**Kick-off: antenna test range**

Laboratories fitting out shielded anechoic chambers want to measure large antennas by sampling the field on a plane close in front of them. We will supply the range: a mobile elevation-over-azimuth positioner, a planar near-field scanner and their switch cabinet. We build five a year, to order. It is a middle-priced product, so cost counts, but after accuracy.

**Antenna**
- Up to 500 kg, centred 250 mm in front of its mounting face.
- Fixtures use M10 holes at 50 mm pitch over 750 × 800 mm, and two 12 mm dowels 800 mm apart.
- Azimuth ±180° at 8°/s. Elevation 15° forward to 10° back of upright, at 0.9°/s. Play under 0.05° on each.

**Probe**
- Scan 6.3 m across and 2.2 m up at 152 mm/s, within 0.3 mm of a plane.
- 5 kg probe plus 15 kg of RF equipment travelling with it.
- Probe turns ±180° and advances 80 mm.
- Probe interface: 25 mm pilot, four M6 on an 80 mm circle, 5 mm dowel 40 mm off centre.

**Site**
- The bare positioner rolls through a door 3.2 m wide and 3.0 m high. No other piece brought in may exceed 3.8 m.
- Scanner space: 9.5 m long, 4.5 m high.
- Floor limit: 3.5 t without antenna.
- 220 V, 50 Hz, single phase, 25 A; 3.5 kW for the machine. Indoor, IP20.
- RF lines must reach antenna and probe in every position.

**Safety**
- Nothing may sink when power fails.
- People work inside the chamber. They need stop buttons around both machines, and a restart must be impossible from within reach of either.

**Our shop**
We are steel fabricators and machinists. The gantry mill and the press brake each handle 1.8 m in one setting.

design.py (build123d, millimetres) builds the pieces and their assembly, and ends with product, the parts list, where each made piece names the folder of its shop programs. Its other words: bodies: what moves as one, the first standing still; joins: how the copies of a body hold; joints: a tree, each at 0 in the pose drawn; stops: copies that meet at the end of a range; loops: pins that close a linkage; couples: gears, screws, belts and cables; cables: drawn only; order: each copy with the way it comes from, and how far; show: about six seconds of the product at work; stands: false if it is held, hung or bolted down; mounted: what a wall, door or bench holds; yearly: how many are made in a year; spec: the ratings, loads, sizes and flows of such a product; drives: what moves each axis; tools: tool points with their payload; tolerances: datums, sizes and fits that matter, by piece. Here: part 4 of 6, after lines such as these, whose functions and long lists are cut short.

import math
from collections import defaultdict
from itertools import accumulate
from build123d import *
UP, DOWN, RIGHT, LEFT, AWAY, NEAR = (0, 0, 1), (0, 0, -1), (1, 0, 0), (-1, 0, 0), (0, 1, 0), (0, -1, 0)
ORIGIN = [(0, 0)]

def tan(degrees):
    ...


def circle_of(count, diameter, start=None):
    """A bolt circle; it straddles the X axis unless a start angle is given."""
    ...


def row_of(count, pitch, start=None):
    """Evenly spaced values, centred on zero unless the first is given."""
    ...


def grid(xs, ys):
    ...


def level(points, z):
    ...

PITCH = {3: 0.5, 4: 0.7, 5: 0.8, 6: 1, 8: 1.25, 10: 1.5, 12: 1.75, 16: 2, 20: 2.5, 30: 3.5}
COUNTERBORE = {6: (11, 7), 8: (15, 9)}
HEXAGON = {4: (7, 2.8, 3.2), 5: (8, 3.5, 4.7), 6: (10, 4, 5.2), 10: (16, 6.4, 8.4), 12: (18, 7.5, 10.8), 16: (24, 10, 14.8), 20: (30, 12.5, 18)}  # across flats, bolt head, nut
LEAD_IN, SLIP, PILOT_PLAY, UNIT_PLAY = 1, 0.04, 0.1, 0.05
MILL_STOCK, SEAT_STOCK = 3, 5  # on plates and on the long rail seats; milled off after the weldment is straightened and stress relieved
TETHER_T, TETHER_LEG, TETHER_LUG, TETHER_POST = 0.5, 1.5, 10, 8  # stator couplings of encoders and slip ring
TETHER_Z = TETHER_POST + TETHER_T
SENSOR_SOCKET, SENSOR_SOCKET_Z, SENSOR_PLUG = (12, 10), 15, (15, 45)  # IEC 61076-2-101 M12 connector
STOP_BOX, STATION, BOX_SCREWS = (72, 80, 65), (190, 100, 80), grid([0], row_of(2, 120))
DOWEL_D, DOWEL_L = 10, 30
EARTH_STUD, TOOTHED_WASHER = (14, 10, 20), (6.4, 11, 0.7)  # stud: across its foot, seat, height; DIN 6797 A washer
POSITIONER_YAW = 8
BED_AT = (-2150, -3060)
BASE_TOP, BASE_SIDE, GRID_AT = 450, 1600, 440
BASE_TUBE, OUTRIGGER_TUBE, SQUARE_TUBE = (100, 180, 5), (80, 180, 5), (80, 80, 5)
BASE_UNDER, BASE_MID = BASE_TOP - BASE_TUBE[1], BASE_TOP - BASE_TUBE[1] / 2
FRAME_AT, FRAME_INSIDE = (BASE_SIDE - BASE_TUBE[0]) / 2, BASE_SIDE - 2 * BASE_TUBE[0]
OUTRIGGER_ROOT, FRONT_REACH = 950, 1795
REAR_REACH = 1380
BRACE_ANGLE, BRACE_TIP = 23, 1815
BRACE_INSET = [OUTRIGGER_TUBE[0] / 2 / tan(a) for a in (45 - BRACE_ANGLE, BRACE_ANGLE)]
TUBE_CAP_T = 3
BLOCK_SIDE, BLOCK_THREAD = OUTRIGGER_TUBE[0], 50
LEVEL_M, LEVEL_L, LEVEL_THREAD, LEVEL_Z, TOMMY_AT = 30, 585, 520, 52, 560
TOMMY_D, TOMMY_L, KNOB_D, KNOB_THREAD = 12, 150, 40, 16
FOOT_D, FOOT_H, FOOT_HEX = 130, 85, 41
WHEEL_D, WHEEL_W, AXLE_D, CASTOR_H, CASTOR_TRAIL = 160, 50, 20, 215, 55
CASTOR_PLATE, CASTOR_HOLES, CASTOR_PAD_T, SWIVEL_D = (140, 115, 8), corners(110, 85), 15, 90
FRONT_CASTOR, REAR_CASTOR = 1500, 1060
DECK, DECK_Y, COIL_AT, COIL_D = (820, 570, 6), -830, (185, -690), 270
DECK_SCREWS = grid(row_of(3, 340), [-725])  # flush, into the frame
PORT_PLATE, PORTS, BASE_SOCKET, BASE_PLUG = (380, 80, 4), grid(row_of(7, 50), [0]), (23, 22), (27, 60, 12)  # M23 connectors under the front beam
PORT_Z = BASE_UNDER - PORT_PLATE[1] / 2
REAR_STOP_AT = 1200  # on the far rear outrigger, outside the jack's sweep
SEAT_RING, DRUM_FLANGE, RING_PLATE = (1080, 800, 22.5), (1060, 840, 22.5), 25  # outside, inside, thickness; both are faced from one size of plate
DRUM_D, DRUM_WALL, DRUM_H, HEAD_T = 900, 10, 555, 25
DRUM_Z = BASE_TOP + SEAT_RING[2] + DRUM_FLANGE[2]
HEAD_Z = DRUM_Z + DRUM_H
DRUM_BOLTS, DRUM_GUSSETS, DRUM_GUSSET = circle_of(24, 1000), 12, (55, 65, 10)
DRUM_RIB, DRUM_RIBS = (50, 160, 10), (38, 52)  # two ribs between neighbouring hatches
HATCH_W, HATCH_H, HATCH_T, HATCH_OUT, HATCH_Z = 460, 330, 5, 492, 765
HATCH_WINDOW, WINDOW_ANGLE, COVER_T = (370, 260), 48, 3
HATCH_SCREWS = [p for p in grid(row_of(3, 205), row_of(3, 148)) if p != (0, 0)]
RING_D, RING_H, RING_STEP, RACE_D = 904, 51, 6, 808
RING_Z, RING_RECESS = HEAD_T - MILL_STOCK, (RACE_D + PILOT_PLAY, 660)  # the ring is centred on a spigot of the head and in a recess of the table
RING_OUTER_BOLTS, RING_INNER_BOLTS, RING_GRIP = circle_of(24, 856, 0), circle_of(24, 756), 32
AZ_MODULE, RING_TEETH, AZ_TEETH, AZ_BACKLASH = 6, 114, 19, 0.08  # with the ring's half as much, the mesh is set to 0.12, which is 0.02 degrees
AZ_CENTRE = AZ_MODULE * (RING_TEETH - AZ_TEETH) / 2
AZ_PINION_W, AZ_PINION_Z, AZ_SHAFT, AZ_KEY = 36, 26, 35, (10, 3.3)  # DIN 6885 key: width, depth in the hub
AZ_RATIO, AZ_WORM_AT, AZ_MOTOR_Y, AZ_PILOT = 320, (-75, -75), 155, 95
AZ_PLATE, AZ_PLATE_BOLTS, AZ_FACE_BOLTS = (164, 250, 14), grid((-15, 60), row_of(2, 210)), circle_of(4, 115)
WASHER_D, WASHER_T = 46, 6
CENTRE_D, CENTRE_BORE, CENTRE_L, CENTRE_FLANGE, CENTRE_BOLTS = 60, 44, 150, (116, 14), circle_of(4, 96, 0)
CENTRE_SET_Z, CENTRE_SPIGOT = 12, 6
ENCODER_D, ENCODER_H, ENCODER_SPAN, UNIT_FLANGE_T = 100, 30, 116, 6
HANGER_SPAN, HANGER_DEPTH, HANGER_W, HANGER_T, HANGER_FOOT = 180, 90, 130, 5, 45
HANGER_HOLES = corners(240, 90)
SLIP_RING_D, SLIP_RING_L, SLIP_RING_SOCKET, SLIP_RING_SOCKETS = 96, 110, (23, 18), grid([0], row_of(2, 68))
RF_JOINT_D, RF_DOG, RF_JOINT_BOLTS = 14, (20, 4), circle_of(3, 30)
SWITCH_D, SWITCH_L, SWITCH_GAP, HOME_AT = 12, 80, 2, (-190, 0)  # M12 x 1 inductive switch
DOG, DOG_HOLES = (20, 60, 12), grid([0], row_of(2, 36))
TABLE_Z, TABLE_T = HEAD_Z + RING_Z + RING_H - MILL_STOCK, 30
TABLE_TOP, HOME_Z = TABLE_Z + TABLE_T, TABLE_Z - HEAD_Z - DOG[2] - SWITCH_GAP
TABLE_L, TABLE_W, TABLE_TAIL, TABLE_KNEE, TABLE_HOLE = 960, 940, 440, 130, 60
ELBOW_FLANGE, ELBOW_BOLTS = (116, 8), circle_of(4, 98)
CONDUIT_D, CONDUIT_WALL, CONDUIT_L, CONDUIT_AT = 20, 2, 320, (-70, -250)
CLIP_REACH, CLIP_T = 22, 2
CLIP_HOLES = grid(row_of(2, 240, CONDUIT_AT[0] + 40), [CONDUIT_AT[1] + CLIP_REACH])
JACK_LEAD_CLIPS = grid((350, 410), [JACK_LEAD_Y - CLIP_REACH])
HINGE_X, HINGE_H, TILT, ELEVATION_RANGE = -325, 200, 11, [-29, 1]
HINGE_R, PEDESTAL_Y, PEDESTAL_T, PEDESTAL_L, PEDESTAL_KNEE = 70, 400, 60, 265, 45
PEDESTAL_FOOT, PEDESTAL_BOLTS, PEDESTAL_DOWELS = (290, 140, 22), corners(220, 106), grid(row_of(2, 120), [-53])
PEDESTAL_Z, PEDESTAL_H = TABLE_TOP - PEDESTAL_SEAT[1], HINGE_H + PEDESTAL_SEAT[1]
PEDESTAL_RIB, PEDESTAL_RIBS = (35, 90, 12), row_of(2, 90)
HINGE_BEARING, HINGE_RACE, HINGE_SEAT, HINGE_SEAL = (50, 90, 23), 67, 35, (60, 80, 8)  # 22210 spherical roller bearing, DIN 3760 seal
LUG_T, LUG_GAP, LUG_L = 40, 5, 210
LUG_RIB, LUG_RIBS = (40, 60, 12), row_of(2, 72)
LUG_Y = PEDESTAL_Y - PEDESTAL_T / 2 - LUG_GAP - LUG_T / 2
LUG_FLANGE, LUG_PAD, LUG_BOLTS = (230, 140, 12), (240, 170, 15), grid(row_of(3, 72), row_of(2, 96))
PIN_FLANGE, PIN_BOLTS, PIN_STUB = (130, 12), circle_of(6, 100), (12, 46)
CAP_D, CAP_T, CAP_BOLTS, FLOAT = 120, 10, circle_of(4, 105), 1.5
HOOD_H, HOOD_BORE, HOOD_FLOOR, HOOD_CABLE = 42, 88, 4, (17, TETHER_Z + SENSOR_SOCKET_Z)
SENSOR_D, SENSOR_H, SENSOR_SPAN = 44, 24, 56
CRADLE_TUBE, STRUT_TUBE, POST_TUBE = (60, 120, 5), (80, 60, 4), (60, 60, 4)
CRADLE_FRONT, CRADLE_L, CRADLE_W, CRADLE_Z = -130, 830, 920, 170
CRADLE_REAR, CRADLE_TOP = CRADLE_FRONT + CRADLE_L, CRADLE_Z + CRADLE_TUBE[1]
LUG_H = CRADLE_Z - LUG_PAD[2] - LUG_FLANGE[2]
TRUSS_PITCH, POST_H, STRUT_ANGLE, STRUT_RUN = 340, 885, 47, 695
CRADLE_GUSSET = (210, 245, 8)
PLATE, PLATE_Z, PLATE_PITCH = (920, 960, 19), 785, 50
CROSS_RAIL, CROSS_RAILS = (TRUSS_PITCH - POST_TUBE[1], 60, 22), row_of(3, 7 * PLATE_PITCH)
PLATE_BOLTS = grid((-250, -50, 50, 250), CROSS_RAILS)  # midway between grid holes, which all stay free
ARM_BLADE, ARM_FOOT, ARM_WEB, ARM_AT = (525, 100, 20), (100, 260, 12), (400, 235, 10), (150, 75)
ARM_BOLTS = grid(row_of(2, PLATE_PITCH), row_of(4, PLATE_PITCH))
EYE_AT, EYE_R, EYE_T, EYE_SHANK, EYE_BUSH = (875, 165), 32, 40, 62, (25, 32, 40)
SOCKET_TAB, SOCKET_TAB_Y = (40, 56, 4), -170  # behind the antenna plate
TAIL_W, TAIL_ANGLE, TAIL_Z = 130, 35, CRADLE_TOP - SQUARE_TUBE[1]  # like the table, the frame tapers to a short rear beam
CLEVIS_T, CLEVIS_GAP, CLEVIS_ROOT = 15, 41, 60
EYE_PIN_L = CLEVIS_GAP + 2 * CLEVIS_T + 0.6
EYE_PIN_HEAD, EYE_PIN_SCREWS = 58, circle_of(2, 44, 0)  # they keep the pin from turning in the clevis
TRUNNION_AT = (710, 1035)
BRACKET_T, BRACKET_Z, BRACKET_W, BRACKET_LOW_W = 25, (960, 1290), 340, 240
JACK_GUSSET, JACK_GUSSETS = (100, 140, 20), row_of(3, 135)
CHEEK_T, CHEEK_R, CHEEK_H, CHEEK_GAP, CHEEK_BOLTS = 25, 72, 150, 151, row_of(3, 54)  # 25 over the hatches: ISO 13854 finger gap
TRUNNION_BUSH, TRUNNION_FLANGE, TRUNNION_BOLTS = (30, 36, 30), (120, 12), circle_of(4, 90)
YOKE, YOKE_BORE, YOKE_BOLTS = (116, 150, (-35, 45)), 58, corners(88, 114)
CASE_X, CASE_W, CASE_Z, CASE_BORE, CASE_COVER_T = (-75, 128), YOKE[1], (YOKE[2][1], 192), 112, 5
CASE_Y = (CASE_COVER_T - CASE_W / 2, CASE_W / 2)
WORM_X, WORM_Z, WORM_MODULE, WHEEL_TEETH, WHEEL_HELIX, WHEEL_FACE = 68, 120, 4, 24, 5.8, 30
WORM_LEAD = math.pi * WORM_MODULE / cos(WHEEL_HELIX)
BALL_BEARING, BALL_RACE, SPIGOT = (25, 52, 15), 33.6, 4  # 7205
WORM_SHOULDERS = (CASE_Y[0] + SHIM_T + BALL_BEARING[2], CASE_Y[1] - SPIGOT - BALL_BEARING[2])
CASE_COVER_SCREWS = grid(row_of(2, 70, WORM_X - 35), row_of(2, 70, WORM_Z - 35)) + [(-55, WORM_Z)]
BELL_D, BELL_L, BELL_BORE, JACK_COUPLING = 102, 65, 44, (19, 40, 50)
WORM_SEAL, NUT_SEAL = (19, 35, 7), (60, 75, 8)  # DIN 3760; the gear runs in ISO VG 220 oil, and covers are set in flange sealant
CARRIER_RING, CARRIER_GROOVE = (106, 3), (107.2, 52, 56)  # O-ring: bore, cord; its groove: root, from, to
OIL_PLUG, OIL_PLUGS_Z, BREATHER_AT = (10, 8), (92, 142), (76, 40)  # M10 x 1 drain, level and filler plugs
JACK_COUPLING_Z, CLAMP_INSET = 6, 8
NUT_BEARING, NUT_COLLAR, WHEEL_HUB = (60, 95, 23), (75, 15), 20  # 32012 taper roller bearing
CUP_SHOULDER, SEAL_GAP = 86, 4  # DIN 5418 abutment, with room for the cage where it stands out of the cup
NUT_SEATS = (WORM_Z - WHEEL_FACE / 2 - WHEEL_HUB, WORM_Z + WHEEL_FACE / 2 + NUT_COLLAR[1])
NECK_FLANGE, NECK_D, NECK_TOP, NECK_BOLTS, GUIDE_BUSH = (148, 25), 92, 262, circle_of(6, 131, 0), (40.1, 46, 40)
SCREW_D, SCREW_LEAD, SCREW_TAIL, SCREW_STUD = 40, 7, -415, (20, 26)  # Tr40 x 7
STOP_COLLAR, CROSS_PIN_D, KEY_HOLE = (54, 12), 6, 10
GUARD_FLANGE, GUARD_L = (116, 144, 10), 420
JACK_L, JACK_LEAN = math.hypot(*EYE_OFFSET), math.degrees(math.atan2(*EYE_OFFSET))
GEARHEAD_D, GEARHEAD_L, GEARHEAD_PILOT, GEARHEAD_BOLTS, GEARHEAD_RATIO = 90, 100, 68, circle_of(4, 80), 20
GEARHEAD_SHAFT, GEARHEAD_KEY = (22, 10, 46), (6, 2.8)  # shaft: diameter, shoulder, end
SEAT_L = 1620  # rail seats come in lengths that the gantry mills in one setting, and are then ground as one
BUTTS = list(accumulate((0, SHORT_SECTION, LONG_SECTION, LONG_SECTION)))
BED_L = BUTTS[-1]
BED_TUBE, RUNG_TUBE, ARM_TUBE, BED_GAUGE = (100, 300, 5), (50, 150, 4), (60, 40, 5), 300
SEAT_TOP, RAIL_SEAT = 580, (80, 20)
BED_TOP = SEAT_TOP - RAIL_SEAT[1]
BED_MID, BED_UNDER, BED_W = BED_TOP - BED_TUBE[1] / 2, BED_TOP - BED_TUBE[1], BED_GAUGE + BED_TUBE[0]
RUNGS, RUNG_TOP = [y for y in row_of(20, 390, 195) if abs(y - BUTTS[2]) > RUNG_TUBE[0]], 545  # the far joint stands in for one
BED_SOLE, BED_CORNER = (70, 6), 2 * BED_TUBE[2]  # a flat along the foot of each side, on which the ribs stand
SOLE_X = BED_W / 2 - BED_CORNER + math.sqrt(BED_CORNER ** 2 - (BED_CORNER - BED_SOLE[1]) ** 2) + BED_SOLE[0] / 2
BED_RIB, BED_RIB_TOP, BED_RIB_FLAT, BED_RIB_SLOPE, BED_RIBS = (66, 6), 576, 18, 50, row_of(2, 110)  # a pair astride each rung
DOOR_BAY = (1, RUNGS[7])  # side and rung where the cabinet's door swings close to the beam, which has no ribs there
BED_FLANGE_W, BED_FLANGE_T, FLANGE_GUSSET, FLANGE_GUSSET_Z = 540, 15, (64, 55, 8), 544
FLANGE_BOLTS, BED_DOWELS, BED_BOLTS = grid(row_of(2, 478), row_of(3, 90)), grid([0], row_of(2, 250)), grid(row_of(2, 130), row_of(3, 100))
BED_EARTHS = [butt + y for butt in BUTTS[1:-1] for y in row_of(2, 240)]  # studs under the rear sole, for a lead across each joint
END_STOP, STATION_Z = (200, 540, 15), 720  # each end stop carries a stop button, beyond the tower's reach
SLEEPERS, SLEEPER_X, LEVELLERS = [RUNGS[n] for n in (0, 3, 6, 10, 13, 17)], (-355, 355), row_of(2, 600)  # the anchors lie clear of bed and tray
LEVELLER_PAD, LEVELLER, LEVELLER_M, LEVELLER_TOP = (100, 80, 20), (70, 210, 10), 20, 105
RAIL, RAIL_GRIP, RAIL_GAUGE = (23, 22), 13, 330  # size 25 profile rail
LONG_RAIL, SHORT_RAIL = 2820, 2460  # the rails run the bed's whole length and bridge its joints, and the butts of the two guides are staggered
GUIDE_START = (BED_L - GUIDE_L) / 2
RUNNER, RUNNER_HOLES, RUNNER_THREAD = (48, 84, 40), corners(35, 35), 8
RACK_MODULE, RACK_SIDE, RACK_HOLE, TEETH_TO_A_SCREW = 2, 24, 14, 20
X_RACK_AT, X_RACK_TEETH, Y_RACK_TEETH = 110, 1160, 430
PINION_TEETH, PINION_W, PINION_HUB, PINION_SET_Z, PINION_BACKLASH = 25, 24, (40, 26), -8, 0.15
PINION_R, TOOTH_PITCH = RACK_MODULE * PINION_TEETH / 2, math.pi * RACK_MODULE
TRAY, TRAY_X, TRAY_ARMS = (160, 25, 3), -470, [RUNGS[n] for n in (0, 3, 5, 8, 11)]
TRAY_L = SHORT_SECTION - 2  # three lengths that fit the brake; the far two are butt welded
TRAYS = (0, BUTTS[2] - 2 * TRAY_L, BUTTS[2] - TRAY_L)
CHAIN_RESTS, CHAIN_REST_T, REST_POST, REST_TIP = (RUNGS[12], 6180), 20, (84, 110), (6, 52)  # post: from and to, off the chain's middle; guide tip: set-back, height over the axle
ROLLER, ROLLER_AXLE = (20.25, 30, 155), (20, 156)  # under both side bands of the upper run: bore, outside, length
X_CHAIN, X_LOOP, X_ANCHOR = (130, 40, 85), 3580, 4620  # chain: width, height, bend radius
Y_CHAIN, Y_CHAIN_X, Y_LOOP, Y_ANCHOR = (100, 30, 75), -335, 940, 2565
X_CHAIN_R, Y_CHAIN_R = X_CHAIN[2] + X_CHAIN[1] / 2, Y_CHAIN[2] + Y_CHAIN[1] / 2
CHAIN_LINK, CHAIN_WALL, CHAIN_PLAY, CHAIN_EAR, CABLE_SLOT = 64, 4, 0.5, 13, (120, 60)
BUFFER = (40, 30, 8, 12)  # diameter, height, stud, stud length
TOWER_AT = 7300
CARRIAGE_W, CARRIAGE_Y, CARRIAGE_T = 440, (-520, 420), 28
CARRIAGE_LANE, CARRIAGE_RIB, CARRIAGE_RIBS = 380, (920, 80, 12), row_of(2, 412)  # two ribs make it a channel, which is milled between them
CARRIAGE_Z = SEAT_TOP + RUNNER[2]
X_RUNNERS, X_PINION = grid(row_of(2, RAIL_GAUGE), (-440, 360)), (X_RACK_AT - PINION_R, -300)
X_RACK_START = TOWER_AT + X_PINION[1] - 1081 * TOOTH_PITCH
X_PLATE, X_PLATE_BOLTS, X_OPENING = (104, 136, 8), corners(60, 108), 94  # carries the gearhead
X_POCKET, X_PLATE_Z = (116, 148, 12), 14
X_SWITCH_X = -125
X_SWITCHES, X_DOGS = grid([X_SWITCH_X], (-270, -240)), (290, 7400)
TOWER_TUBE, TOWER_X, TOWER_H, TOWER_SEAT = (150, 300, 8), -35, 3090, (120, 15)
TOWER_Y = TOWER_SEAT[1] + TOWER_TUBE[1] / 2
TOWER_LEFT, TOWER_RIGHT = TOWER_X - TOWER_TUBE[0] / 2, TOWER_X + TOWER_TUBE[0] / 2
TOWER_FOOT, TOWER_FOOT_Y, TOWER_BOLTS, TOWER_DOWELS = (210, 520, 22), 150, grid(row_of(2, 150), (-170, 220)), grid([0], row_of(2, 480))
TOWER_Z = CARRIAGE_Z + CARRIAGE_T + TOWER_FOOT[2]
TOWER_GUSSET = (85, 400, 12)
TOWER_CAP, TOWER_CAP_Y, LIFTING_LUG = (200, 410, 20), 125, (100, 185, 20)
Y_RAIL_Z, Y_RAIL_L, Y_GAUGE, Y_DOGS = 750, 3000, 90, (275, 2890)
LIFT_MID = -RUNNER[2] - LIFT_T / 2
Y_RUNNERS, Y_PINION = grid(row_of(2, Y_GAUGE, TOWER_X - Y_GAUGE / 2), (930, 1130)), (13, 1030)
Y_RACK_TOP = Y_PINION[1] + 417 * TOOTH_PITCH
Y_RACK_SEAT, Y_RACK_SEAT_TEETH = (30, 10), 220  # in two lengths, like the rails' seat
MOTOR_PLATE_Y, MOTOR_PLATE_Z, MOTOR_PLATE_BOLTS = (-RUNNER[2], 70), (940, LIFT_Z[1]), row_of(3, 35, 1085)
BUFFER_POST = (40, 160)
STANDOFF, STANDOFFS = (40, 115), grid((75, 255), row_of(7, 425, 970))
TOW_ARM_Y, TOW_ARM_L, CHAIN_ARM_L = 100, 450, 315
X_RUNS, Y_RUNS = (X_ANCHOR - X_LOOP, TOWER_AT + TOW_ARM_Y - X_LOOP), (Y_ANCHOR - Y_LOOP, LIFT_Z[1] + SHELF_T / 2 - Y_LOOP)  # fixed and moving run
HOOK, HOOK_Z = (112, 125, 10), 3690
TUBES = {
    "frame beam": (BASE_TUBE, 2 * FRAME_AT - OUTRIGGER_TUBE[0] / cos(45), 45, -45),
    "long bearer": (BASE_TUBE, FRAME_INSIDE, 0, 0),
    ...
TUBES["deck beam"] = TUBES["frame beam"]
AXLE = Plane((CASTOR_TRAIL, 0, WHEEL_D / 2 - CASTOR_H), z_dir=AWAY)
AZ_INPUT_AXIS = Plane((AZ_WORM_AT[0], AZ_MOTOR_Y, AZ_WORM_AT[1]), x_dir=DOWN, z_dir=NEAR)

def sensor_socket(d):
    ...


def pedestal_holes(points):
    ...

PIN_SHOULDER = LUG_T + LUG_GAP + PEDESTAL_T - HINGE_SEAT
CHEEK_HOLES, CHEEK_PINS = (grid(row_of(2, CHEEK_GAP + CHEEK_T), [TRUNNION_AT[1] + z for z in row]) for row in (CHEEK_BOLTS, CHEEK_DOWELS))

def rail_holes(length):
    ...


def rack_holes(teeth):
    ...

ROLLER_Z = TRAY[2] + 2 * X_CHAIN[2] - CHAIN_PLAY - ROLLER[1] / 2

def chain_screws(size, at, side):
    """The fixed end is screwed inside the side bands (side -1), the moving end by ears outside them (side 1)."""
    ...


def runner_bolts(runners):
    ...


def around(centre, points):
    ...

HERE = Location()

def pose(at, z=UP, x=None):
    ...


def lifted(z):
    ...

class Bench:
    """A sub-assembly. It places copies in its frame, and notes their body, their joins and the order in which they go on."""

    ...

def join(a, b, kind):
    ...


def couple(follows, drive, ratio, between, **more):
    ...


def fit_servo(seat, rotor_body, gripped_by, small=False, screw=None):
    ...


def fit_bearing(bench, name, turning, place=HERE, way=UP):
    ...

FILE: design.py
def fit_earth(bench, at, way, welded_to):
    """Welds on an earth stud, and gives the first leg of its lead."""
    stud = bench.at(pose(at, way))
    stud.put("Earth stud", weld=welded_to)
    stud.screws("Toothed washer", ORIGIN, EARTH_STUD[1])
    stud.screws("Nut M6", ORIGIN, EARTH_STUD[1] + TOOTHED_WASHER[2])
    return stud, (EARTH_STUD[0] / 2, 0, 9), (40, 0, 9)


def fit_dog(bench):
    bench.put("Switch dog")
    bench.screws("Sunk screw M5x20", DOG_HOLES, DOG[2])


def fit_tethered(bench, case, hub, turning, spring, span):
    """A unit that rides on its shaft; a tether on two posts keeps its case from turning."""
    posts, unit = circle_of(2, span, 90), bench.aside(case.lower(), lifted(TETHER_Z))
    bench.screws("Tether post", posts, 0)
    unit.unit([(case, None), (hub, turning)])
    unit.put(spring, [lifted(-TETHER_T)], DOWN)
    unit.screws("Cap screw M4x6", circle_of(2, span, 0), -TETHER_T, DOWN)
    bench.take(unit)
    bench.screws("Cap screw M4x6", posts, TETHER_Z)
    return bench.at(lifted(TETHER_Z))

def fit_plug(unit, d):
    """Screws the plug onto a sensor, and gives the last leg of its lead."""
    socket = unit.at(sensor_socket(d).location)
    socket.put("Sensor plug")
    return socket, (0, 0, SENSOR_PLUG[1] + 45), (0, 0, SENSOR_PLUG[1])


def fit_box(seat, piece):
    seat.put(piece)
    seat.screws("Cap screw M5x12", BOX_SCREWS, 4)


site = Bench("site", HERE, "ground")
positioner = site.at(Rot(0, 0, POSITIONER_YAW))

# ---------------------------------------------------------------- wheeled base, MAG welded
BASE_CORNERS = [(225, True, -25), (315, False, 10), (45, False, 10), (135, True, -25)]  # direction, at the front, heading of its castor
base = positioner.aside("base")
girders = base.at(lifted(BASE_MID))
edges = [Rot(0, 0, a) * Pos(-TUBES["frame beam"][1] / 2, -FRAME_AT) for a in row_of(4, 90, 0)]
sides = girders.step([girders.copy("Frame beam" if k else "Deck beam", edge, "ground") for k, edge in enumerate(edges)], UP)
bearers = girders.put("Long bearer", [Pos(-FRAME_INSIDE / 2, y) for y in row_of(2, 2 * GRID_AT)], weld=sides[1::2])
girders.put("Cross bearer", [pose((x, BASE_TUBE[0] / 2 - GRID_AT, 0), x=AWAY) for x in row_of(2, 2 * GRID_AT)], weld=bearers)
for k, start in enumerate((-FRAME_AT, GRID_AT)):
    girders.put("Stub bearer", [pose((x, start + BASE_TUBE[0] / 2, 0), x=AWAY) for x in row_of(2, 2 * GRID_AT)], weld=[bearers[k], sides[2 * k]])
for k, (angle, front, _) in enumerate(BASE_CORNERS):
    corner, castor_at = base.at(Rot(0, 0, angle)), FRONT_CASTOR if front else REAR_CASTOR
    outrigger = corner.put("Front outrigger" if front else "Rear outrigger", [Pos(OUTRIGGER_ROOT, 0, BASE_MID)], weld=[sides[k - 1], sides[k]])
    corner.put("Outrigger cap", [pose((OUTRIGGER_ROOT, 0, BASE_MID), LEFT)], weld=outrigger)
    corner.put("Corner block", [Pos(FRONT_REACH if front else REAR_REACH, 0, BASE_UNDER)], weld=outrigger)
    for flip, beam in ((0, sides[k]), (180, sides[k - 1]))[:2 * front]:
        tip = lifted(BASE_MID) * Rot(flip, 0, 0) * Pos(BRACE_TIP, BLOCK_SIDE / 2)
        corner.put("Outrigger brace", [tip * Rot(0, 0, 135 + BRACE_ANGLE) * Pos(BRACE_INSET[0], OUTRIGGER_TUBE[0] / 2)], weld=[*outrigger, beam])
    stub = corner.put("Castor stub", [pose((castor_at, 0, BASE_UNDER), RIGHT, DOWN)], DOWN, weld=outrigger)
    corner.put("Castor pad", [Pos(castor_at, 0, CASTOR_H)], DOWN, weld=stub)
base_earth = fit_earth(base, (-FRAME_INSIDE / 2, -300, BASE_MID), RIGHT, sides[3:])
base.put("Seat ring", [lifted(BASE_TOP)], weld=bearers + ["Cross bearer-1", "Cross bearer-2"])
inlet, relief = (base.at(pose((-x, 0, PORT_Z), LEFT)) for x in (FRAME_AT, GRID_AT))
inlet.put("Port plate", way=AWAY, weld=sides[3:])
relief.put("Port plate", way=AWAY, weld=["Cross bearer-1"])
inlet.screws("RF socket", PORTS[:1], PORT_PLATE[2])
inlet.screws("Base socket", PORTS[1:], PORT_PLATE[2])
relief.screws("Gland", PORTS, PORT_PLATE[2])
for ports in (inlet, relief):
    ports.screws("Gland nut", PORTS, 0, DOWN)
PLUG_Z = PORT_PLATE[2] + BASE_SOCKET[1] - BASE_PLUG[2]
inlet.screws("Base plug", PORTS[1:], PLUG_Z)
rear_stop = base.at(Rot(0, 0, 45) * pose((REAR_STOP_AT, 0, BASE_TOP), x=NEAR))
fit_box(rear_stop, "Stop box")
# The castors move the bare positioner, 520 kg on each of three; the antenna goes on only when the four feet are down.
for n, (angle, front, heading) in enumerate(BASE_CORNERS, 1):
    castor = base.at(Rot(0, 0, angle) * Pos(FRONT_CASTOR if front else REAR_CASTOR, 0, CASTOR_H))
    fork = castor.at(Rot(0, 0, heading - angle), f"castor swivel {n}")
    wheel = [fork.copy(piece, AXLE.location, f"castor wheel {n}") for piece in ("Castor wheel", "Castor tyre")]
    castor.step([castor.copy("Castor plate", HERE, "ground"), fork.copy("Castor fork", HERE, fork.body), *wheel], DOWN)
    for x, y in CASTOR_HOLES:
        castor.screws("Hex bolt M10x20", [(x, y)], -CASTOR_PLATE[2], DOWN)
        castor.onward((2 * x, 2 * y, 0))
    castor.joint(fork.body, "hinge")
    fork.joint(f"castor wheel {n}", "hinge", at=AXLE.origin, axis=AWAY)
    post = base.at(Rot(0, 0, angle) * Pos(FRONT_REACH if front else REAR_REACH, 0) * Rot(0, 0, 25 - angle))
    spindle = post.at(body=f"levelling screw {n}")
    spindle.put("Levelling screw", [lifted(LEVEL_Z)])
    spindle.unit([("Foot socket", None), ("Levelling foot", f"foot {n}")], way=DOWN)
    tommy = spindle.at(pose((-TOMMY_L / 2, 0, LEVEL_Z + TOMMY_AT), RIGHT))
    tommy.put("Tommy bar")
    tommy.screws("Ball knob", ORIGIN, TOMMY_L - KNOB_THREAD)
    tommy.screws("Ball knob", ORIGIN, KNOB_THREAD, DOWN)
    # The range is that of raising the foot; turned the other way, the screw lifts the base up to 100 mm off its castors
    post.joint(spindle.body, "screw", pitch=PITCH[LEVEL_M], range=[0, 360 * (BASE_UNDER - FOOT_H) / PITCH[LEVEL_M]])
    spindle.joint(f"foot {n}", "hinge")
site.take(base)

# ---------------------------------------------------------------- drum, MAG welded, with the azimuth drive
drum = positioner.aside("drum")
flange = drum.put("Drum flange", [lifted(DRUM_Z - DRUM_FLANGE[2])])
shell = drum.put("Drum shell", [lifted(DRUM_Z) * Rot(0, 0, 45)], weld=flange)
drum.put("Drum gusset", [Rot(0, 0, a) * pose((DRUM_D / 2, DRUM_GUSSET[2] / 2, DRUM_Z), NEAR) for a in row_of(DRUM_GUSSETS, 360 / DRUM_GUSSETS, 0)], weld=flange + shell)
rib = pose((DRUM_D / 2 - DRUM_WALL - UNIT_PLAY, DRUM_RIB[2] / 2, HEAD_Z), NEAR, LEFT)
ribs = drum.put("Drum rib", [Rot(0, 0, a + b) * rib for a in row_of(4, 90, 0) for b in DRUM_RIBS], weld=shell)
head = drum.at(lifted(HEAD_Z))
head.put("Drum head", weld=shell + ribs)
drum_earth = fit_earth(head, (-280, -120, 0), DOWN, ["Drum head-1"])
HATCH = pose((HATCH_OUT, 0, HATCH_Z), RIGHT)
for angle in row_of(4, 90, 0):
    side = drum.at(Rot(0, 0, angle))
    hatch = side.put("Hatch frame", [HATCH * Rot(180, 0, 0)], RIGHT, weld=shell)
    side.put("Hatch lid", [pose((HATCH_OUT, 0, HATCH_Z - HATCH_T / 2 + z), x=AWAY) for z in row_of(2, HATCH_H + HATCH_T)], RIGHT, weld=shell + hatch)

drive = head.aside("azimuth drive", Pos(AZ_CENTRE, 0))
_, fast, slow = drive.unit([("Worm reducer", None), ("Worm reducer input", "azimuth rotor"), ("Worm reducer output", "azimuth pinion")])
fit_servo(drive.at(AZ_INPUT_AXIS.location), "azimuth rotor", fast)
drive.put("Reducer plate", [lifted(-AZ_PLATE[2])])
drive.screws("Cap screw M8x25", AZ_FACE_BOLTS, 0)
pinion = drive.at(lifted(AZ_PINION_Z), "azimuth pinion")
pinion.put("Azimuth pinion")
pinion.put("End washer", [lifted(AZ_PINION_W)])
pinion.screws("Sunk screw M8x20", ORIGIN, AZ_PINION_W + WASHER_T)
head.take(drive, DOWN)
head.screws("Cap screw M10x35", around((AZ_CENTRE, 0), AZ_PLATE_BOLTS), -AZ_PLATE[2], DOWN)
head.put("Limit switch", [pose((*HOME_AT, HOME_Z), DOWN)], DOWN)
head.screws("Switch nut", [HOME_AT], 0, DOWN)
head.unit([("Slewing outer ring", None), ("Slewing inner ring", "table")], lifted(RING_Z))
head.screws("Cap screw M12x50", RING_OUTER_BOLTS, RING_Z + RING_GRIP)
head.joint("azimuth", "hinge", "table", at=(0, 0, RING_Z + RING_H / 2), range=[-180, 180])
drive.joint("azimuth pinion", "hinge")
drive.at(AZ_INPUT_AXIS.location).joint("azimuth rotor", "hinge")
couple("azimuth pinion", "azimuth", RING_TEETH / AZ_TEETH, ["Azimuth pinion-1", "Slewing inner ring-1"])
couple("azimuth rotor", "azimuth pinion", AZ_RATIO, [fast, slow], unit=True)

# ---------------------------------------------------------------- table
table = positioner.aside("table", body="table")
top = table.put("Table", [lifted(TABLE_Z)])
upright = table.at(pose((TABLE_L / 2 + BRACKET_T, 0, 0), LEFT, NEAR))
bracket = upright.put("Jack bracket", way=DOWN, weld=top)
table.put("Jack gusset", [pose((TABLE_L / 2, y - JACK_GUSSET[2] / 2, TABLE_TOP), AWAY, LEFT) for y in JACK_GUSSETS], weld=top + bracket)
table_earth = fit_earth(table.at(Rot(0, 0, 180)), (-270, -20, TABLE_TOP), UP, top)
TRUNNION = Pos(TRUNNION_AT[0], 0, TRUNNION_AT[1])
upright.put("Dowel", [Pos(*p, -DOWEL_L / 2) for p in CHEEK_PINS], DOWN, press=bracket)
table.put("Dowel", [Pos(*p) for p in level(pedestal_holes(PEDESTAL_DOWELS), PEDESTAL_Z - DOWEL_L / 2)], press=top)
table.put("Jack cheek", [TRUNNION * pose((0, y + CHEEK_T / 2, 0), NEAR) for y in row_of(2, CHEEK_GAP + CHEEK_T)], RIGHT)
upright.screws("Hex bolt M12x50", CHEEK_HOLES, BRACKET_T)  # a spanner reaches them from the side, between bracket and drum
underside = table.at(pose((0, 0, TABLE_Z), DOWN))
fit_dog(underside.at(Pos(*HOME_AT)))
underside.put("Centre shaft")
table.screws("Sunk screw M8x40", CENTRE_BOLTS, TABLE_TOP)
table.put("Cable elbow", [lifted(TABLE_TOP)])
for x, y in ELBOW_BOLTS:
    table.screws("Button screw M5x16", [(x, y)], TABLE_TOP + ELBOW_FLANGE[1])
    table.onward((0, 3 * y, 0))
drum.take(table)
turning = drum.at(lifted(TABLE_TOP), "table")
turning.screws("Cap screw M12x50", RING_INNER_BOLTS, 0)
conduit = turning.put("Conduit", [pose((*CONDUIT_AT, CONDUIT_D / 2), RIGHT)])
turning.put("Conduit clip", [Pos(*p) for p in CLIP_HOLES], clamp=conduit)
for x, way in ((0, LEFT), (CONDUIT_L, RIGHT)):
    turning.put("Conduit bush", [Pos(x, 0) * pose((*CONDUIT_AT, CONDUIT_D / 2), way)], way, press=conduit)
turning.put("Cable clip", [pose(p, x=LEFT) for p in JACK_LEAD_CLIPS])
turning.screws("Button screw M5x10", CLIP_HOLES + JACK_LEAD_CLIPS, CLIP_T)

ceiling = head.at(pose((0, 0, 0), DOWN))
encoder_lead = fit_plug(fit_tethered(ceiling, "Azimuth encoder", "Azimuth encoder hub", "table", "Azimuth tether", ENCODER_SPAN), ENCODER_D)
join("Azimuth encoder hub-1", "Centre shaft-1", "clamp")
hanger = head.at(lifted(-HANGER_DEPTH) * Rot(0, 0, 90))
hanger.put("Slip ring hanger", way=DOWN)
hanger.screws("Cap screw M6x16", HANGER_HOLES, HANGER_DEPTH - HANGER_T, DOWN)
slip_ring = fit_tethered(ceiling.at(lifted(HANGER_DEPTH)), "Slip ring", "Slip ring rotor", "table", "Azimuth tether", ENCODER_SPAN)
drum.at(pose((0, 0, TABLE_Z - CENTRE_L + CENTRE_SET_Z), RIGHT), "table").screws("Set screw M6x8", ORIGIN, (CENTRE_BORE - SLIP) / 2 + 8)
drum.onward((0, 0, -DRUM_H), first=HANGER_W / 2)
slip_ring.unit([("Rotary joint", None), ("Rotary joint rotor", "table")], lifted(SLIP_RING_L))
slip_ring.screws("Cap screw M3x10", RF_JOINT_BOLTS, SLIP_RING_L + 4)
site.take(drum)
for x, y in DRUM_BOLTS:
    positioner.screws("Hex bolt M16x40", [(x, y)], DRUM_Z)
    positioner.onward((x, y, 0))
for angle in row_of(4, 90, 0):
    side = positioner.at(Rot(0, 0, angle) * HATCH)
    side.put("Hatch cover")
    side.screws("Button screw M5x8", HATCH_SCREWS, COVER_T)

# ---------------------------------------------------------------- pedestals
turntable = positioner.at(body="table")
HINGE = Pos(HINGE_X, 0, TABLE_TOP + HINGE_H)


def outward(side, y):
    return pose((0, side * y, 0), (0, side, 0), (-side, 0, 0))


for side, name in ((-1, "near pedestal"), (1, "far pedestal")):
    pedestal = turntable.aside(name, pose((HINGE_X, side * PEDESTAL_Y, PEDESTAL_Z), x=(side, 0, 0)))
    foot = pedestal.put("Pedestal foot")
    boss = pedestal.at(lifted(PEDESTAL_H) * outward(1, -PEDESTAL_T / 2))
    web = boss.put("Pedestal", way=AWAY, weld=foot)
    pedestal.put("Pedestal rib", [pose((x - PEDESTAL_RIB[2] / 2, PEDESTAL_T / 2, PEDESTAL_FOOT[2]), RIGHT) for x in PEDESTAL_RIBS], AWAY, weld=foot + web)
    boss.put("Hinge seal", [lifted(2)], DOWN, press=web)
    site.take(pedestal)
turntable.screws("Cap screw M12x40", pedestal_holes(PEDESTAL_BOLTS), PEDESTAL_Z + PEDESTAL_FOOT[2])

# ---------------------------------------------------------------- cradle, MAG welded
cradle = positioner.aside("cradle", HINGE * Rot(0, TILT, 0), "cradle")
floor = cradle.at(Pos(CRADLE_FRONT + CRADLE_L / 2, 0, CRADLE_Z + CRADLE_TUBE[1] / 2))
half_l, half_w = TUBES["cradle side"][1] / 2, TUBES["cradle end"][1] / 2
flanks = floor.put("Cradle side", [Rot(0, 0, a) * Pos(-half_l, -half_w) for a in (0, 180)])
ends = floor.put("Cradle end", [Rot(0, 0, a) * Pos(-half_w, -half_l) for a in (-90, 90)], weld=flanks)
POST_X, POST_BACK, SILL_TOP = CRADLE_FRONT + POST_TUBE[0] / 2, CRADLE_FRONT + POST_TUBE[0], CRADLE_TOP + STRUT_TUBE[0]
posts = []
for y in row_of(3, TRUSS_PITCH):
    joist = floor.put("Cradle joist", [Pos(-TUBES["cradle joist"][1] / 2, y)], weld=ends)
    post = cradle.put("Cradle post", [pose((POST_X, y, CRADLE_TOP), NEAR, UP)], weld=ends[:1])
    sill = cradle.put("Cradle sill", [pose((POST_BACK, y, SILL_TOP - STRUT_TUBE[0] / 2), NEAR)], weld=joist + post + ends[1:])
    cradle.put("Cradle gusset", [pose((POST_BACK, y + CRADLE_GUSSET[2] / 2, SILL_TOP), NEAR)], weld=post + sill)
    cradle.put("Cradle strut", [pose((POST_BACK, y, SILL_TOP + STRUT_RUN * tan(STRUT_ANGLE)), NEAR) * Rot(0, 0, -STRUT_ANGLE)], weld=post + sill)
    cradle.put("Post cap", [Pos(POST_X, y, CRADLE_TOP + POST_H)], weld=post)
    cradle.put("Sill cap", [pose((CRADLE_REAR - TUBE_CAP_T, y, SILL_TOP - STRUT_TUBE[0] / 2), RIGHT, UP)], RIGHT, weld=sill)
    posts += post
for k, way in enumerate((NEAR, AWAY)):
    cradle.put("Cradle rail", [pose((CRADLE_FRONT, way[1] * TRUSS_PITCH / 2, PLATE_Z + z), RIGHT, way) for z in CROSS_RAILS], LEFT, weld=posts[k:k + 2])
cradle.put("Lug pad", [Pos(0, y, CRADLE_Z - LUG_PAD[2]) for y in row_of(2, 2 * LUG_Y)], DOWN, weld=ends[:1])
for pad, beam in (("Lug pad-1", "Cradle joist-1"), ("Lug pad-2", "Cradle joist-3"), ("Lug pad-1", flanks[0]), ("Lug pad-2", flanks[1])):
    join(pad, beam, "weld")
tab = cradle.at(pose((POST_X, SOCKET_TAB_Y, CRADLE_TOP + SOCKET_TAB[1] / 2), NEAR))
tab.put("Socket tab", way=LEFT, weld=ends[:1])
EYE = Pos(EYE_AT[0], 0, EYE_AT[1])
taper = cradle.at(Pos(EYE_AT[0], 0, TAIL_Z + SQUARE_TUBE[1] / 2))
tails = taper.put("Cradle tail", [Rot(flip, 0, 0) * Pos(0, TAIL_W / 2) * Rot(0, 0, 90 + TAIL_ANGLE) for flip in (0, 180)], RIGHT, weld=ends[1:])
rear_beam = taper.put("Cradle rear beam", [Pos(0, -TAIL_W / 2) * Rot(0, 0, 90)], RIGHT, weld=tails)
cradle.put("Clevis plate", [EYE * pose((0, y + CLEVIS_T / 2, 0), NEAR) for y in row_of(2, CLEVIS_GAP + CLEVIS_T)], DOWN, weld=rear_beam)
for side, name in ((-1, "near lug"), (1, "far lug")):
    lug = cradle.aside(name)
    ear = lug.put("Hinge lug", [outward(side, LUG_Y - LUG_T / 2)])
    sole = lug.put("Lug flange", [Pos(0, side * LUG_Y, LUG_H)], weld=ear)
    under = lug.at(pose((0, side * LUG_Y, LUG_H), DOWN, (-side, 0, 0)))
    under.put("Lug rib", [pose((x - LUG_RIB[2] / 2, LUG_T / 2, 0), RIGHT) for x in LUG_RIBS], AWAY, weld=ear + sole)
    cradle.take(lug, DOWN)
    cradle.screws("Cap screw M12x25", around((0, side * LUG_Y), LUG_BOLTS), LUG_H, DOWN)
for piece, z, way in (("RF socket", SOCKET_TAB[2], UP), ("Gland nut", 0, DOWN)):
    tab.screws(piece, ORIGIN, z, way)
    tab.onward((-TRUSS_PITCH, 0, 0), first=SOCKET_TAB[0])
face = cradle.at(pose((CRADLE_FRONT, 0, PLATE_Z), LEFT, NEAR))
face.put("Antenna plate")
face.screws("Sunk screw M10x40", PLATE_BOLTS, PLATE[2])
arm = face.aside("arm", Pos(*ARM_AT, PLATE[2]))
foot = arm.put("Arm foot")
blade = arm.put("Arm blade", [pose((0, ARM_FOOT[1] / 2, ARM_BLADE[0] / 2), AWAY, UP)], AWAY, weld=foot)
arm.put("Arm web", [pose((-ARM_WEB[2] / 2, ARM_FOOT[1] / 2, ARM_FOOT[2]), RIGHT, UP)], weld=foot + blade)
face.take(arm)
face.screws("Cap screw M10x30", around(ARM_AT, ARM_BOLTS), PLATE[2] + ARM_FOOT[2])
site.take(cradle)

tilting, hinge_leads = site.at(cradle.frame, "cradle"), {}
for side, sensor in ((-1, "Hinge encoder"), (1, "Cam switch")):
    pin = tilting.at(outward(side, LUG_Y - LUG_T / 2))
    shaft = pin.put("Hinge pin", way=DOWN)
    turntable.onward((-TABLE_L / 2, 0, 0))
    pin.screws("Cap screw M10x30", PIN_BOLTS, -PIN_FLANGE[1], DOWN)
    turntable.onward((-TABLE_L / 2, 0, 0))
    outside = turntable.at(HINGE * outward(side, PEDESTAL_Y + PEDESTAL_T / 2))
    if side < 0:
        outside.put("Hinge shim", [lifted(-HINGE_SEAT - FLOAT)])
    fit_bearing(outside, "Hinge bearing", "cradle", lifted(-HINGE_SEAT))
    pin.put("Hinge locknut", [lifted(PIN_SHOULDER + HINGE_BEARING[2])])
    if side < 0:
        outside.put("Hinge shim", [lifted(HINGE_BEARING[2] - HINGE_SEAT)])
    outside.put("Hinge cap")
    riding = fit_tethered(outside.at(lifted(CAP_T) * Rot(0, 0, 90)), sensor, sensor + " hub", "cradle", "Hinge tether", SENSOR_SPAN)
    join(sensor + " hub-1", shaft[0], "clamp")
    outside.put("Hinge hood", [lifted(CAP_T)])
    outside.screws("Cap screw M6x60", CAP_BOLTS, CAP_T + HOOD_H - COUNTERBORE[6][1])
    hinge_leads[side] = fit_plug(riding, SENSOR_D)
turntable.at(HINGE).joint("elevation", "hinge", "cradle", axis=AWAY, range=ELEVATION_RANGE)

# ---------------------------------------------------------------- screw jack
jack = positioner.aside("jack", TRUNNION * Rot(0, JACK_LEAN, 0), "jack")
jack.put("Jack case")
carrier = jack.aside("jack carrier")
carrier.put("Jack seal", [lifted(NUT_SEATS[0] - NUT_BEARING[2] - SEAL_GAP - NUT_SEAL[2])], press=carrier.put("Bearing carrier"))
carrier.put("Carrier ring", [lifted(sum(CARRIER_GROOVE[1:]) / 2)], DOWN, press=["Bearing carrier-1"])  # stretched into its groove
jack.take(carrier, DOWN)
core = jack.aside("jack core")
nut = core.at(body="jack nut")
nut.put("Jack nut")
nut.put("Wheel key", way=RIGHT)
nut.put("Worm wheel", [lifted(WORM_Z)], DOWN)
for z, way in ((NUT_SEATS[0] - NUT_BEARING[2], DOWN), (NUT_SEATS[1], UP)):
    join(fit_bearing(core, "Nut bearing", "jack nut", lifted(z), way)[0], "Jack nut-1", "press")
core.at(body="jack screw").put("Jack screw", way=DOWN)
jack.take(core)
neck = jack.aside("jack neck")
neck.put("Guide bush", [lifted(NECK_TOP - GUIDE_BUSH[2])], press=neck.put("Jack neck"))
neck.put("Jack seal", [lifted(NUT_SEATS[1] + NUT_BEARING[2] + SEAL_GAP)], DOWN, press=["Jack neck-1"])
neck.put("Grease nipple", [pose((0, NECK_FLANGE[0] / 2, CASE_Z[1] + NECK_FLANGE[1] / 2), AWAY)], AWAY)
jack.take(neck)
jack.screws("Cap screw M8x40", NECK_BOLTS, CASE_Z[1] + NECK_FLANGE[1])
ram = jack.at(body="jack screw")
ram.put("Stop collar", [lifted(SCREW_TAIL - STOP_COLLAR[1])], DOWN)
ram.screws("Cap screw M12x30", ORIGIN, SCREW_TAIL - STOP_COLLAR[1], DOWN)
jack.put("Carrier shim", [lifted(CASE_Z[0])], DOWN)
jack.put("Oil plug", [pose((0, CASE_W / 2, z), AWAY) for z in OIL_PLUGS_Z], AWAY)
jack.screws("Breather", [BREATHER_AT], CASE_Z[1])
yoke = jack.put("Jack yoke", way=DOWN)
for side in (-1, 1):
    jack.put("Trunnion bush", [outward(side, YOKE[1] / 2 - TRUNNION_BUSH[2])], (0, side, 0), press=yoke)
GUARD_Z = YOKE[2][0] - GUARD_FLANGE[2]
guard = jack.aside("guard", lifted(GUARD_Z))
sleeve_tube = guard.put("Guard tube", [pose((0, 0, 0), RIGHT, DOWN)], DOWN, weld=guard.put("Guard flange"))
guard.put("Guard cap", [lifted(-GUARD_L - TUBE_CAP_T)], DOWN, weld=sleeve_tube)
jack.take(guard, DOWN)
jack.screws("Cap screw M10x110", YOKE_BOLTS, GUARD_Z, DOWN)
worm_line = jack.at(pose((WORM_X, 0, WORM_Z), AWAY, LEFT))
worm_line.step([worm_line.copy("Worm", HERE, "jack worm")], UP, lead=WORM_LEAD, at=worm_line.point())
for z, way in ((WORM_SHOULDERS[0] - BALL_BEARING[2], DOWN), (WORM_SHOULDERS[1], UP)):
    join(fit_bearing(worm_line, "Ball bearing", "jack worm", lifted(z), way)[0], "Worm-1", "press")
worm_line.put("Small shim", [lifted(CASE_Y[0])], DOWN)
case_side = jack.at(pose((0, CASE_Y[0], 0), NEAR))
case_side.put("Jack cover")
case_side.screws("Sunk screw M5x16", CASE_COVER_SCREWS, CASE_COVER_T)
bell = worm_line.aside("motor bell", lifted(CASE_W / 2))
bell.put("Worm seal", [lifted(1 - SPIGOT)], DOWN, press=bell.put("Motor bell"))
worm_line.take(bell)
worm_line.at(body="jack worm").put("Jack coupling", [lifted(CASE_W / 2 + JACK_COUPLING_Z)], clamp=["Worm-1"])
jack_motor = worm_line.at(pose((0, 0, CASE_W / 2 + BELL_L), DOWN))
fit_servo(jack_motor, "jack worm", "Jack coupling-1", screw="Cap screw M5x80")
eye = ram.aside("jack eye", pose((0, EYE_T / 2, JACK_L), NEAR))
eye.put("Eye bush", press=eye.put("Jack eye"))
jack.take(eye)
ram.put("Cross pin", [pose((0, EYE_T / 2, JACK_L - EYE_SHANK + SCREW_STUD[1] / 2), NEAR)], NEAR, press=["Jack eye-1"])
positioner.take(jack, RIGHT)
for side in (-1, 1):
    cheek = turntable.at(TRUNNION * outward(side, CHEEK_GAP / 2 + CHEEK_T))
    cheek.put("Trunnion pin")
    cheek.screws("Sunk screw M8x30", TRUNNION_BOLTS, TRUNNION_FLANGE[1])
clevis = tilting.at(EYE * outward(1, -CLEVIS_GAP / 2 - CLEVIS_T))
clevis.put("Eye pin", way=DOWN)
clevis.screws("Cap screw M5x16", EYE_PIN_SCREWS, -WASHER_T, DOWN)
clevis.put("End washer", [lifted(EYE_PIN_L)])
clevis.screws("Sunk screw M8x20", ORIGIN, EYE_PIN_L + WASHER_T)


def jack_stroke(elevation):
    """How far the screw stands out from its drawn place at this elevation."""
    return ((HINGE * Rot(0, TILT + elevation, 0) * EYE).position - TRUNNION.position).length - JACK_L


turntable.at(TRUNNION).joint("jack swing", "hinge", "jack", axis=AWAY)
jack.joint("jack stroke", "slide", "jack screw", range=[jack_stroke(a) for a in ELEVATION_RANGE[::-1]])
jack.joint("jack nut", "hinge", at=(0, 0, WORM_Z))
worm_line.joint("jack worm", "hinge")
couple("jack nut", "jack stroke", -360 / SCREW_LEAD, ["Jack nut-1", "Jack screw-1"])
couple("jack worm", "jack nut", -WHEEL_TEETH, ["Worm-1", "Worm wheel-1"])
deck = positioner.put("Deck sheet", [Pos(0, DECK_Y, BASE_TOP)])
positioner.screws("Sunk screw M8x20", DECK_SCREWS, BASE_TOP + DECK[2])
positioner.put("Cable coil", [Pos(*COIL_AT, BASE_TOP + DECK[2]) * Rot(0, 0, -25)], rests=deck)

# ---------------------------------------------------------------- scanner bed: three MAG welded sections, dowelled and bolted end to end
def within(span, places):
    return [y for y in places if span[0] < y < span[1]]


def across_bed(y, way):
    return pose((0, y, BED_MID), way, (-way[1], 0, 0))


bed, bed_earths = site.at(Pos(*BED_AT)), []
PAD_Z = BED_UNDER - BASE_TUBE[1] - LEVELLER_PAD[2]

for k, span in enumerate(zip(BUTTS, BUTTS[1:])):
    section, (start, end) = bed.aside(f"bed section {k + 1}"), span
    beams = section.put("Bed beam" if k else "Short bed beam", [pose((x, start + BED_FLANGE_T, BED_MID), x=AWAY) for x in row_of(2, BED_GAUGE)])
    section.put("Bed rung", [Pos(-TUBES["bed rung"][1] / 2, y, RUNG_TOP - RUNG_TUBE[1] / 2) for y in within(span, RUNGS)], weld=beams)
    for y, way in ((start, AWAY), (end, NEAR)):
        jointed = 0 < y < BED_L
        end_plate = section.put("Bed flange" if jointed else "Bed end plate", [across_bed(y, way)], weld=beams)
        for beam, x in zip(beams, row_of(2 * jointed, BED_GAUGE)):
            knees = [pose((x + side * BED_TUBE[0] / 2, y + way[1] * BED_FLANGE_T, FLANGE_GUSSET_Z), (0, 0, side * way[1]), (side, 0, 0)) for side in (-1, 1)]
            for knee in section.put("Flange gusset", [knee * lifted(-FLANGE_GUSSET[2] / 2) for knee in knees], weld=end_plate):
                join(beam, knee, "weld")
    for n in range(start // SEAT_L, end // SEAT_L):
        section.put("Rear seat", [Pos(-BED_GAUGE / 2, n * SEAT_L, BED_TOP)], weld=beams[:1])
        section.put(("Near", "Second", "Third", "Fourth", "Far")[n] + " rack seat", [Pos(BED_GAUGE / 2, n * SEAT_L, BED_TOP)], weld=beams[1:])
    for beam, side in zip(beams, (-1, 1)):
        out = (side, 0, 0)
        sole = section.put("Bed sole" if k else "Short bed sole", [Pos(side * SOLE_X, start + BED_FLANGE_T, BED_UNDER)], out, weld=[beam])
        ribbed = [rung for rung in within(span, RUNGS) if (side, rung) != DOOR_BAY]
        roots = [(side * BED_W / 2, rung + y + side * BED_RIB[1] / 2, BED_UNDER + BED_SOLE[1]) for rung in ribbed for y in BED_RIBS]
        section.put("Bed rib", [pose(root, (0, -side, 0), out) for root in roots], out, weld=[beam, *sole])
        bed_earths += [fit_earth(section, (-SOLE_X, y, BED_UNDER), DOWN, sole) for y in within(span, BED_EARTHS) if side < 0]
    for y in within(span, SLEEPERS):
        sleeper = section.put("Sleeper", [Pos(SLEEPER_X[0], y, BED_UNDER - BASE_TUBE[1] / 2)], DOWN, weld=beams)
        section.put("Leveller pad", [Pos(x, y, PAD_Z) for x in LEVELLERS], DOWN, weld=sleeper)
    if tray_arms := within(span, TRAY_ARMS):
        arms = section.put("Tray arm", [pose((-BED_W / 2, y, RUNG_TOP - ARM_TUBE[1] / 2), x=LEFT) for y in tray_arms], LEFT, weld=beams[:1])
        trays = []
        for y in within((start - 1, end), TRAYS):
            under = [arm for arm, at in zip(arms, tray_arms) if y < at < y + TRAY_L]
            trays = section.put("Chain tray" if y == TRAYS[-1] else "Plain chain tray", [Pos(TRAY_X, y, RUNG_TOP)], weld=under + trays)
    axles = [section.at(pose((TRAY_X + REST_POST[0], y, RUNG_TOP + ROLLER_Z), LEFT)) for y in within(span, CHAIN_RESTS)]
    for y, axle in zip(CHAIN_RESTS, axles):
        axle.put("Roller axle", weld=section.put("Chain rest", [pose((TRAY_X, y + CHAIN_REST_T / 2, RUNG_TOP), NEAR)], LEFT, weld=beams[:1]))
    for n, axle in enumerate(axles, 1):
        axle.at(body=f"chain roller {n}").put("Chain roller", [lifted((ROLLER_AXLE[1] - ROLLER[2]) / 2)])
        axle.put("End washer", [lifted(ROLLER_AXLE[1])])
        axle.screws("Sunk screw M8x20", ORIGIN, ROLLER_AXLE[1] + WASHER_T)
        axle.joint(f"chain roller {n}", "hinge", at=(0, 0, ROLLER_AXLE[1] / 2))
    for n, p in enumerate(grid(LEVELLERS, within(span, SLEEPERS)), 1):
        leveller = section.aside(f"leveller {k + 1}.{n}", Pos(*p))
        leveller.unit([("Leveller", None), ("Leveller stud", None)])
        leveller.put("Nut M20", [lifted(PAD_Z - HEXAGON[20][2])])
        section.take(leveller, DOWN)
    if end < BED_L:
        section.put("Dowel", [pose((x, end - DOWEL_L / 2, BED_MID + z), AWAY) for x, z in BED_DOWELS], AWAY, press=end_plate)
    site.take(section, AWAY if k else UP)
for y in BUTTS[1:-1]:
    butt = bed.at(across_bed(y, NEAR))
    for side in (-1, 1):
        for piece, z, way in (("Hex bolt M16x50", BED_FLANGE_T, UP), ("Nut M16", -BED_FLANGE_T, DOWN)):
            butt.screws(piece, [p for p in FLANGE_BOLTS if p[0] * side > 0], z, way)
            butt.onward((side * BED_W, 0, 0))
for y, way, box in ((0, NEAR, "Control station"), (BED_L, AWAY, "Stop box")):
    butt = bed.at(across_bed(y, way))
    butt.put("End stop")
    butt.screws("Buffer", [(0, CARRIAGE_Z + CARRIAGE_T / 2 - BED_MID)], 0, DOWN)
    butt.screws("Hex bolt M16x50", BED_BOLTS, BED_FLANGE_T)
    butt.screws("Nut M16", BED_BOLTS, -BED_FLANGE_T, DOWN)
    fit_box(butt.at(Pos(0, STATION_Z - BED_MID, END_STOP[2])), box)


def fit_guide(seat, rails, runners, body):
    """Matched rails (piece, length) are butted. The last comes with two runners on it, which are pushed along for the screws that they cover."""
    length = 0
    for piece, one in rails:
        last = seat.put(piece, [Pos(0, length)])
        length += one
    blocks = [seat.copy("Runner", Pos(0, y), body) for y in runners]
    seat.steps[-1]["put"] = last + blocks
    covered = [y for y in rail_holes(length) if any(abs(y - at) < RUNNER[1] / 2 + 6 for at in runners)]
    for holes in ([y for y in rail_holes(length) if y not in covered], covered):
        seat.screws("Cap screw M6x25", grid([0], holes), RAIL_GRIP)
    seat.steps[-1]["aside"] = {name: seat.way((0, RUNNER[1] + 16, 0)) for name in blocks}


def fit_rack(seat, piece, teeth):
    seat.put(piece)
    seat.screws("Cap screw M6x25", grid([RACK_HOLE], rack_holes(teeth)), RACK_SIDE - COUNTERBORE[6][1])


def fit_rack_drive(seat, axis, rack_copy, sense, t, screw):
    """Gearhead, servo and pinion on a plate of thickness t."""
    _, fast, slow = seat.unit([("Gearhead", None), ("Gearhead input", axis + " rotor"), ("Gearhead output", axis + " pinion")], way=DOWN)
    seat.screws(screw, GEARHEAD_BOLTS, t)
    motor = seat.at(lifted(-GEARHEAD_L) * Rot(0, 0, 180))
    fit_servo(motor, axis + " rotor", fast)
    shaft = seat.at(lifted(GEARHEAD_SHAFT[1] + PINION_HUB[1]), axis + " pinion")
    gear = shaft.put("Rack pinion")
    shaft.at(pose((0, 0, PINION_SET_Z), LEFT)).screws("Set screw M6x8", ORIGIN, (GEARHEAD_SHAFT[0] - SLIP) / 2 + 8)
    seat.joint(axis + " pinion", "hinge")
    seat.joint(axis + " rotor", "hinge")
    couple(axis + " pinion", axis, sense * math.degrees(1 / PINION_R), [gear[0], rack_copy])
    couple(axis + " rotor", axis + " pinion", GEARHEAD_RATIO, [fast, slow], unit=True)
    return motor


GUIDE = [("Short bed rail", SHORT_RAIL), ("Bed rail", LONG_RAIL), ("Bed rail", LONG_RAIL)]
for x, rails in zip(row_of(2, RAIL_GAUGE), (GUIDE, GUIDE[::-1])):
    fit_guide(bed.at(Pos(x, GUIDE_START, SEAT_TOP)), rails, [TOWER_AT - GUIDE_START + y for u, y in X_RUNNERS if u == x], "tower")
fit_rack(bed.at(Pos(X_RACK_AT, X_RACK_START, SEAT_TOP)), "Bed rack", X_RACK_TEETH)
for y in X_DOGS:
    fit_dog(bed.at(Pos(X_SWITCH_X, y, SEAT_TOP)))
X_LOOP_Z = RUNG_TOP + TRAY[2] + X_CHAIN_R
x_chain = bed.at(Pos(TRAY_X, X_LOOP, X_LOOP_Z))
x_chain.unit([("Bed chain", None), ("Bed chain end", "tower")])
x_chain.onward((-2 * TRAY[0], 0, 0), first=TRAY[1])
x_chain.screws("Cap screw M5x12", chain_screws(X_CHAIN, X_RUNS[0], -1), CHAIN_WALL - X_CHAIN_R)
x_chain.onward((-2 * TRAY[0], 0, 0), first=X_CHAIN[2])
x_chain.screws("Nut M5", chain_screws(X_CHAIN, X_RUNS[0], -1), -X_CHAIN_R - TRAY[2], DOWN)
X_RANGE = [BUFFER[1] - TOWER_AT - CARRIAGE_Y[0], BED_L - BUFFER[1] - TOWER_AT - CARRIAGE_Y[1]]
bed.joint("scan x", "slide", "tower", at=(0, TOWER_AT, SEAT_TOP), axis=AWAY, range=X_RANGE)

# ---------------------------------------------------------------- carriage and tower, MAG welded
rider = bed.at(Pos(0, TOWER_AT), "tower")
carriage = rider.aside("carriage", lifted(CARRIAGE_Z))
saddle = carriage.put("Carriage plate")
carriage.put("Carriage rib", [pose((x - CARRIAGE_RIB[2] / 2, sum(CARRIAGE_Y) / 2, CARRIAGE_T + MILL_STOCK), RIGHT) for x in CARRIAGE_RIBS], weld=saddle)
FOOT_AT = (TOWER_X, TOWER_FOOT_Y)
carriage.put("Dowel", [Pos(*p, CARRIAGE_T - DOWEL_L / 2) for p in around(FOOT_AT, TOWER_DOWELS)], press=saddle)
carriage.screws("Limit switch", X_SWITCHES, DOG[2] + SWITCH_GAP - RUNNER[2])
carriage.screws("Switch nut", X_SWITCHES, CARRIAGE_T)
site.take(carriage)
rider.screws("Cap screw M6x35", runner_bolts(X_RUNNERS), CARRIAGE_Z + CARRIAGE_T)
x_drive = carriage.aside("carriage drive", pose((*X_PINION, X_PLATE_Z + X_PLATE[2]), DOWN))
x_drive.put("Gearhead plate")
x_motor = fit_rack_drive(x_drive, "scan x", "Bed rack-1", 1, X_PLATE[2], "Cap screw M6x16")

tower = rider.aside("tower")
foot = tower.put("Tower foot", [Pos(*FOOT_AT, TOWER_Z - TOWER_FOOT[2])])
column = tower.put("Tower column", [pose((TOWER_X, TOWER_Y, TOWER_Z), NEAR, UP)], weld=foot)
tower.put("Tower gusset", [pose((TOWER_X + x - TOWER_GUSSET[2] / 2, TOWER_Y + TOWER_TUBE[1] / 2, TOWER_Z), RIGHT) for x in row_of(2, 80)], AWAY, weld=foot + column)
FRONT = pose((0, 0, 0), NEAR)
track = tower.at(FRONT)
for z in row_of(2, Y_RAIL_L / 2, Y_RAIL_Z):
    track.put("Tower seat", [Pos(TOWER_X, z, -TOWER_SEAT[1])], weld=column)
rack_line = tower.at(pose((TOWER_LEFT, Y_PINION[0] + PINION_R, Y_RACK_TOP), LEFT))
for down in row_of(2, Y_RACK_SEAT_TEETH * TOOTH_PITCH, 0):
    rack_line.put("Tower rack seat", [Pos(Y_RACK_SEAT[0] / 2, down)], weld=column)
tower.put("Buffer post", [Pos(TOWER_X, LIFT_MID, TOWER_Z)], NEAR, weld=foot)
TOWER_TOP = TOWER_Z + TOWER_H
cap = tower.put("Tower cap", [Pos(TOWER_X, TOWER_CAP_Y, TOWER_TOP)], weld=column)
tower.put("Lifting lug", [pose((TOWER_X, TOWER_Y, TOWER_TOP + TOWER_CAP[2] + LIFTING_LUG[1] - EYE_R), NEAR)], weld=cap)
tower.put("Cable hook", [pose((TOWER_LEFT, TOWER_Y, HOOK_Z), AWAY, LEFT)], LEFT, weld=column)
Y_LOOP_Y = MOTOR_PLATE_Y[1] + CHAIN_WALL + Y_CHAIN_R
TOW_ARM_Z = X_LOOP_Z + X_CHAIN_R + CHAIN_WALL
TOW_ARM_TOP = TOW_ARM_Z + ARM_TUBE[1]
tow_arm = tower.put("Tow arm", [pose((TOWER_LEFT, TOW_ARM_Y, TOW_ARM_Z + ARM_TUBE[1] / 2), x=LEFT)], LEFT, weld=column)
tower.put("Chain arm", [pose((TOWER_LEFT, Y_LOOP_Y + Y_CHAIN_R + ARM_TUBE[1] / 2, Y_ANCHOR), AWAY, LEFT)], LEFT, weld=column)
tower_earth = fit_earth(tower.at(Pos(TOWER_LEFT, TOW_ARM_Y, TOW_ARM_Z) * Rot(0, 0, 180)), (120, 0, ARM_TUBE[1]), UP, tow_arm)
shield = tower.at(pose((TOWER_RIGHT, 0, 0), RIGHT))
shield.put("Absorber post", [Pos(*p) for p in STANDOFFS], weld=column)
for x in row_of(2, Y_GAUGE, TOWER_X - Y_GAUGE / 2):
    fit_guide(track.at(Pos(x, Y_RAIL_Z)), [("Tower rail", Y_RAIL_L)], [z - Y_RAIL_Z for u, z in Y_RUNNERS if u == x], "lift")
fit_rack(rack_line.at(lifted(Y_RACK_SEAT[1])), "Tower rack", Y_RACK_TEETH)
for z in Y_DOGS:
    fit_dog(track.at(Pos(TOWER_X, Y_RAIL_Z + z)))
tower.screws("Buffer", [(TOWER_X, LIFT_MID)], TOWER_Z + BUFFER_POST[1])
tower.screws("Buffer", [(TOWER_X, LIFT_MID)], TOWER_TOP, DOWN)
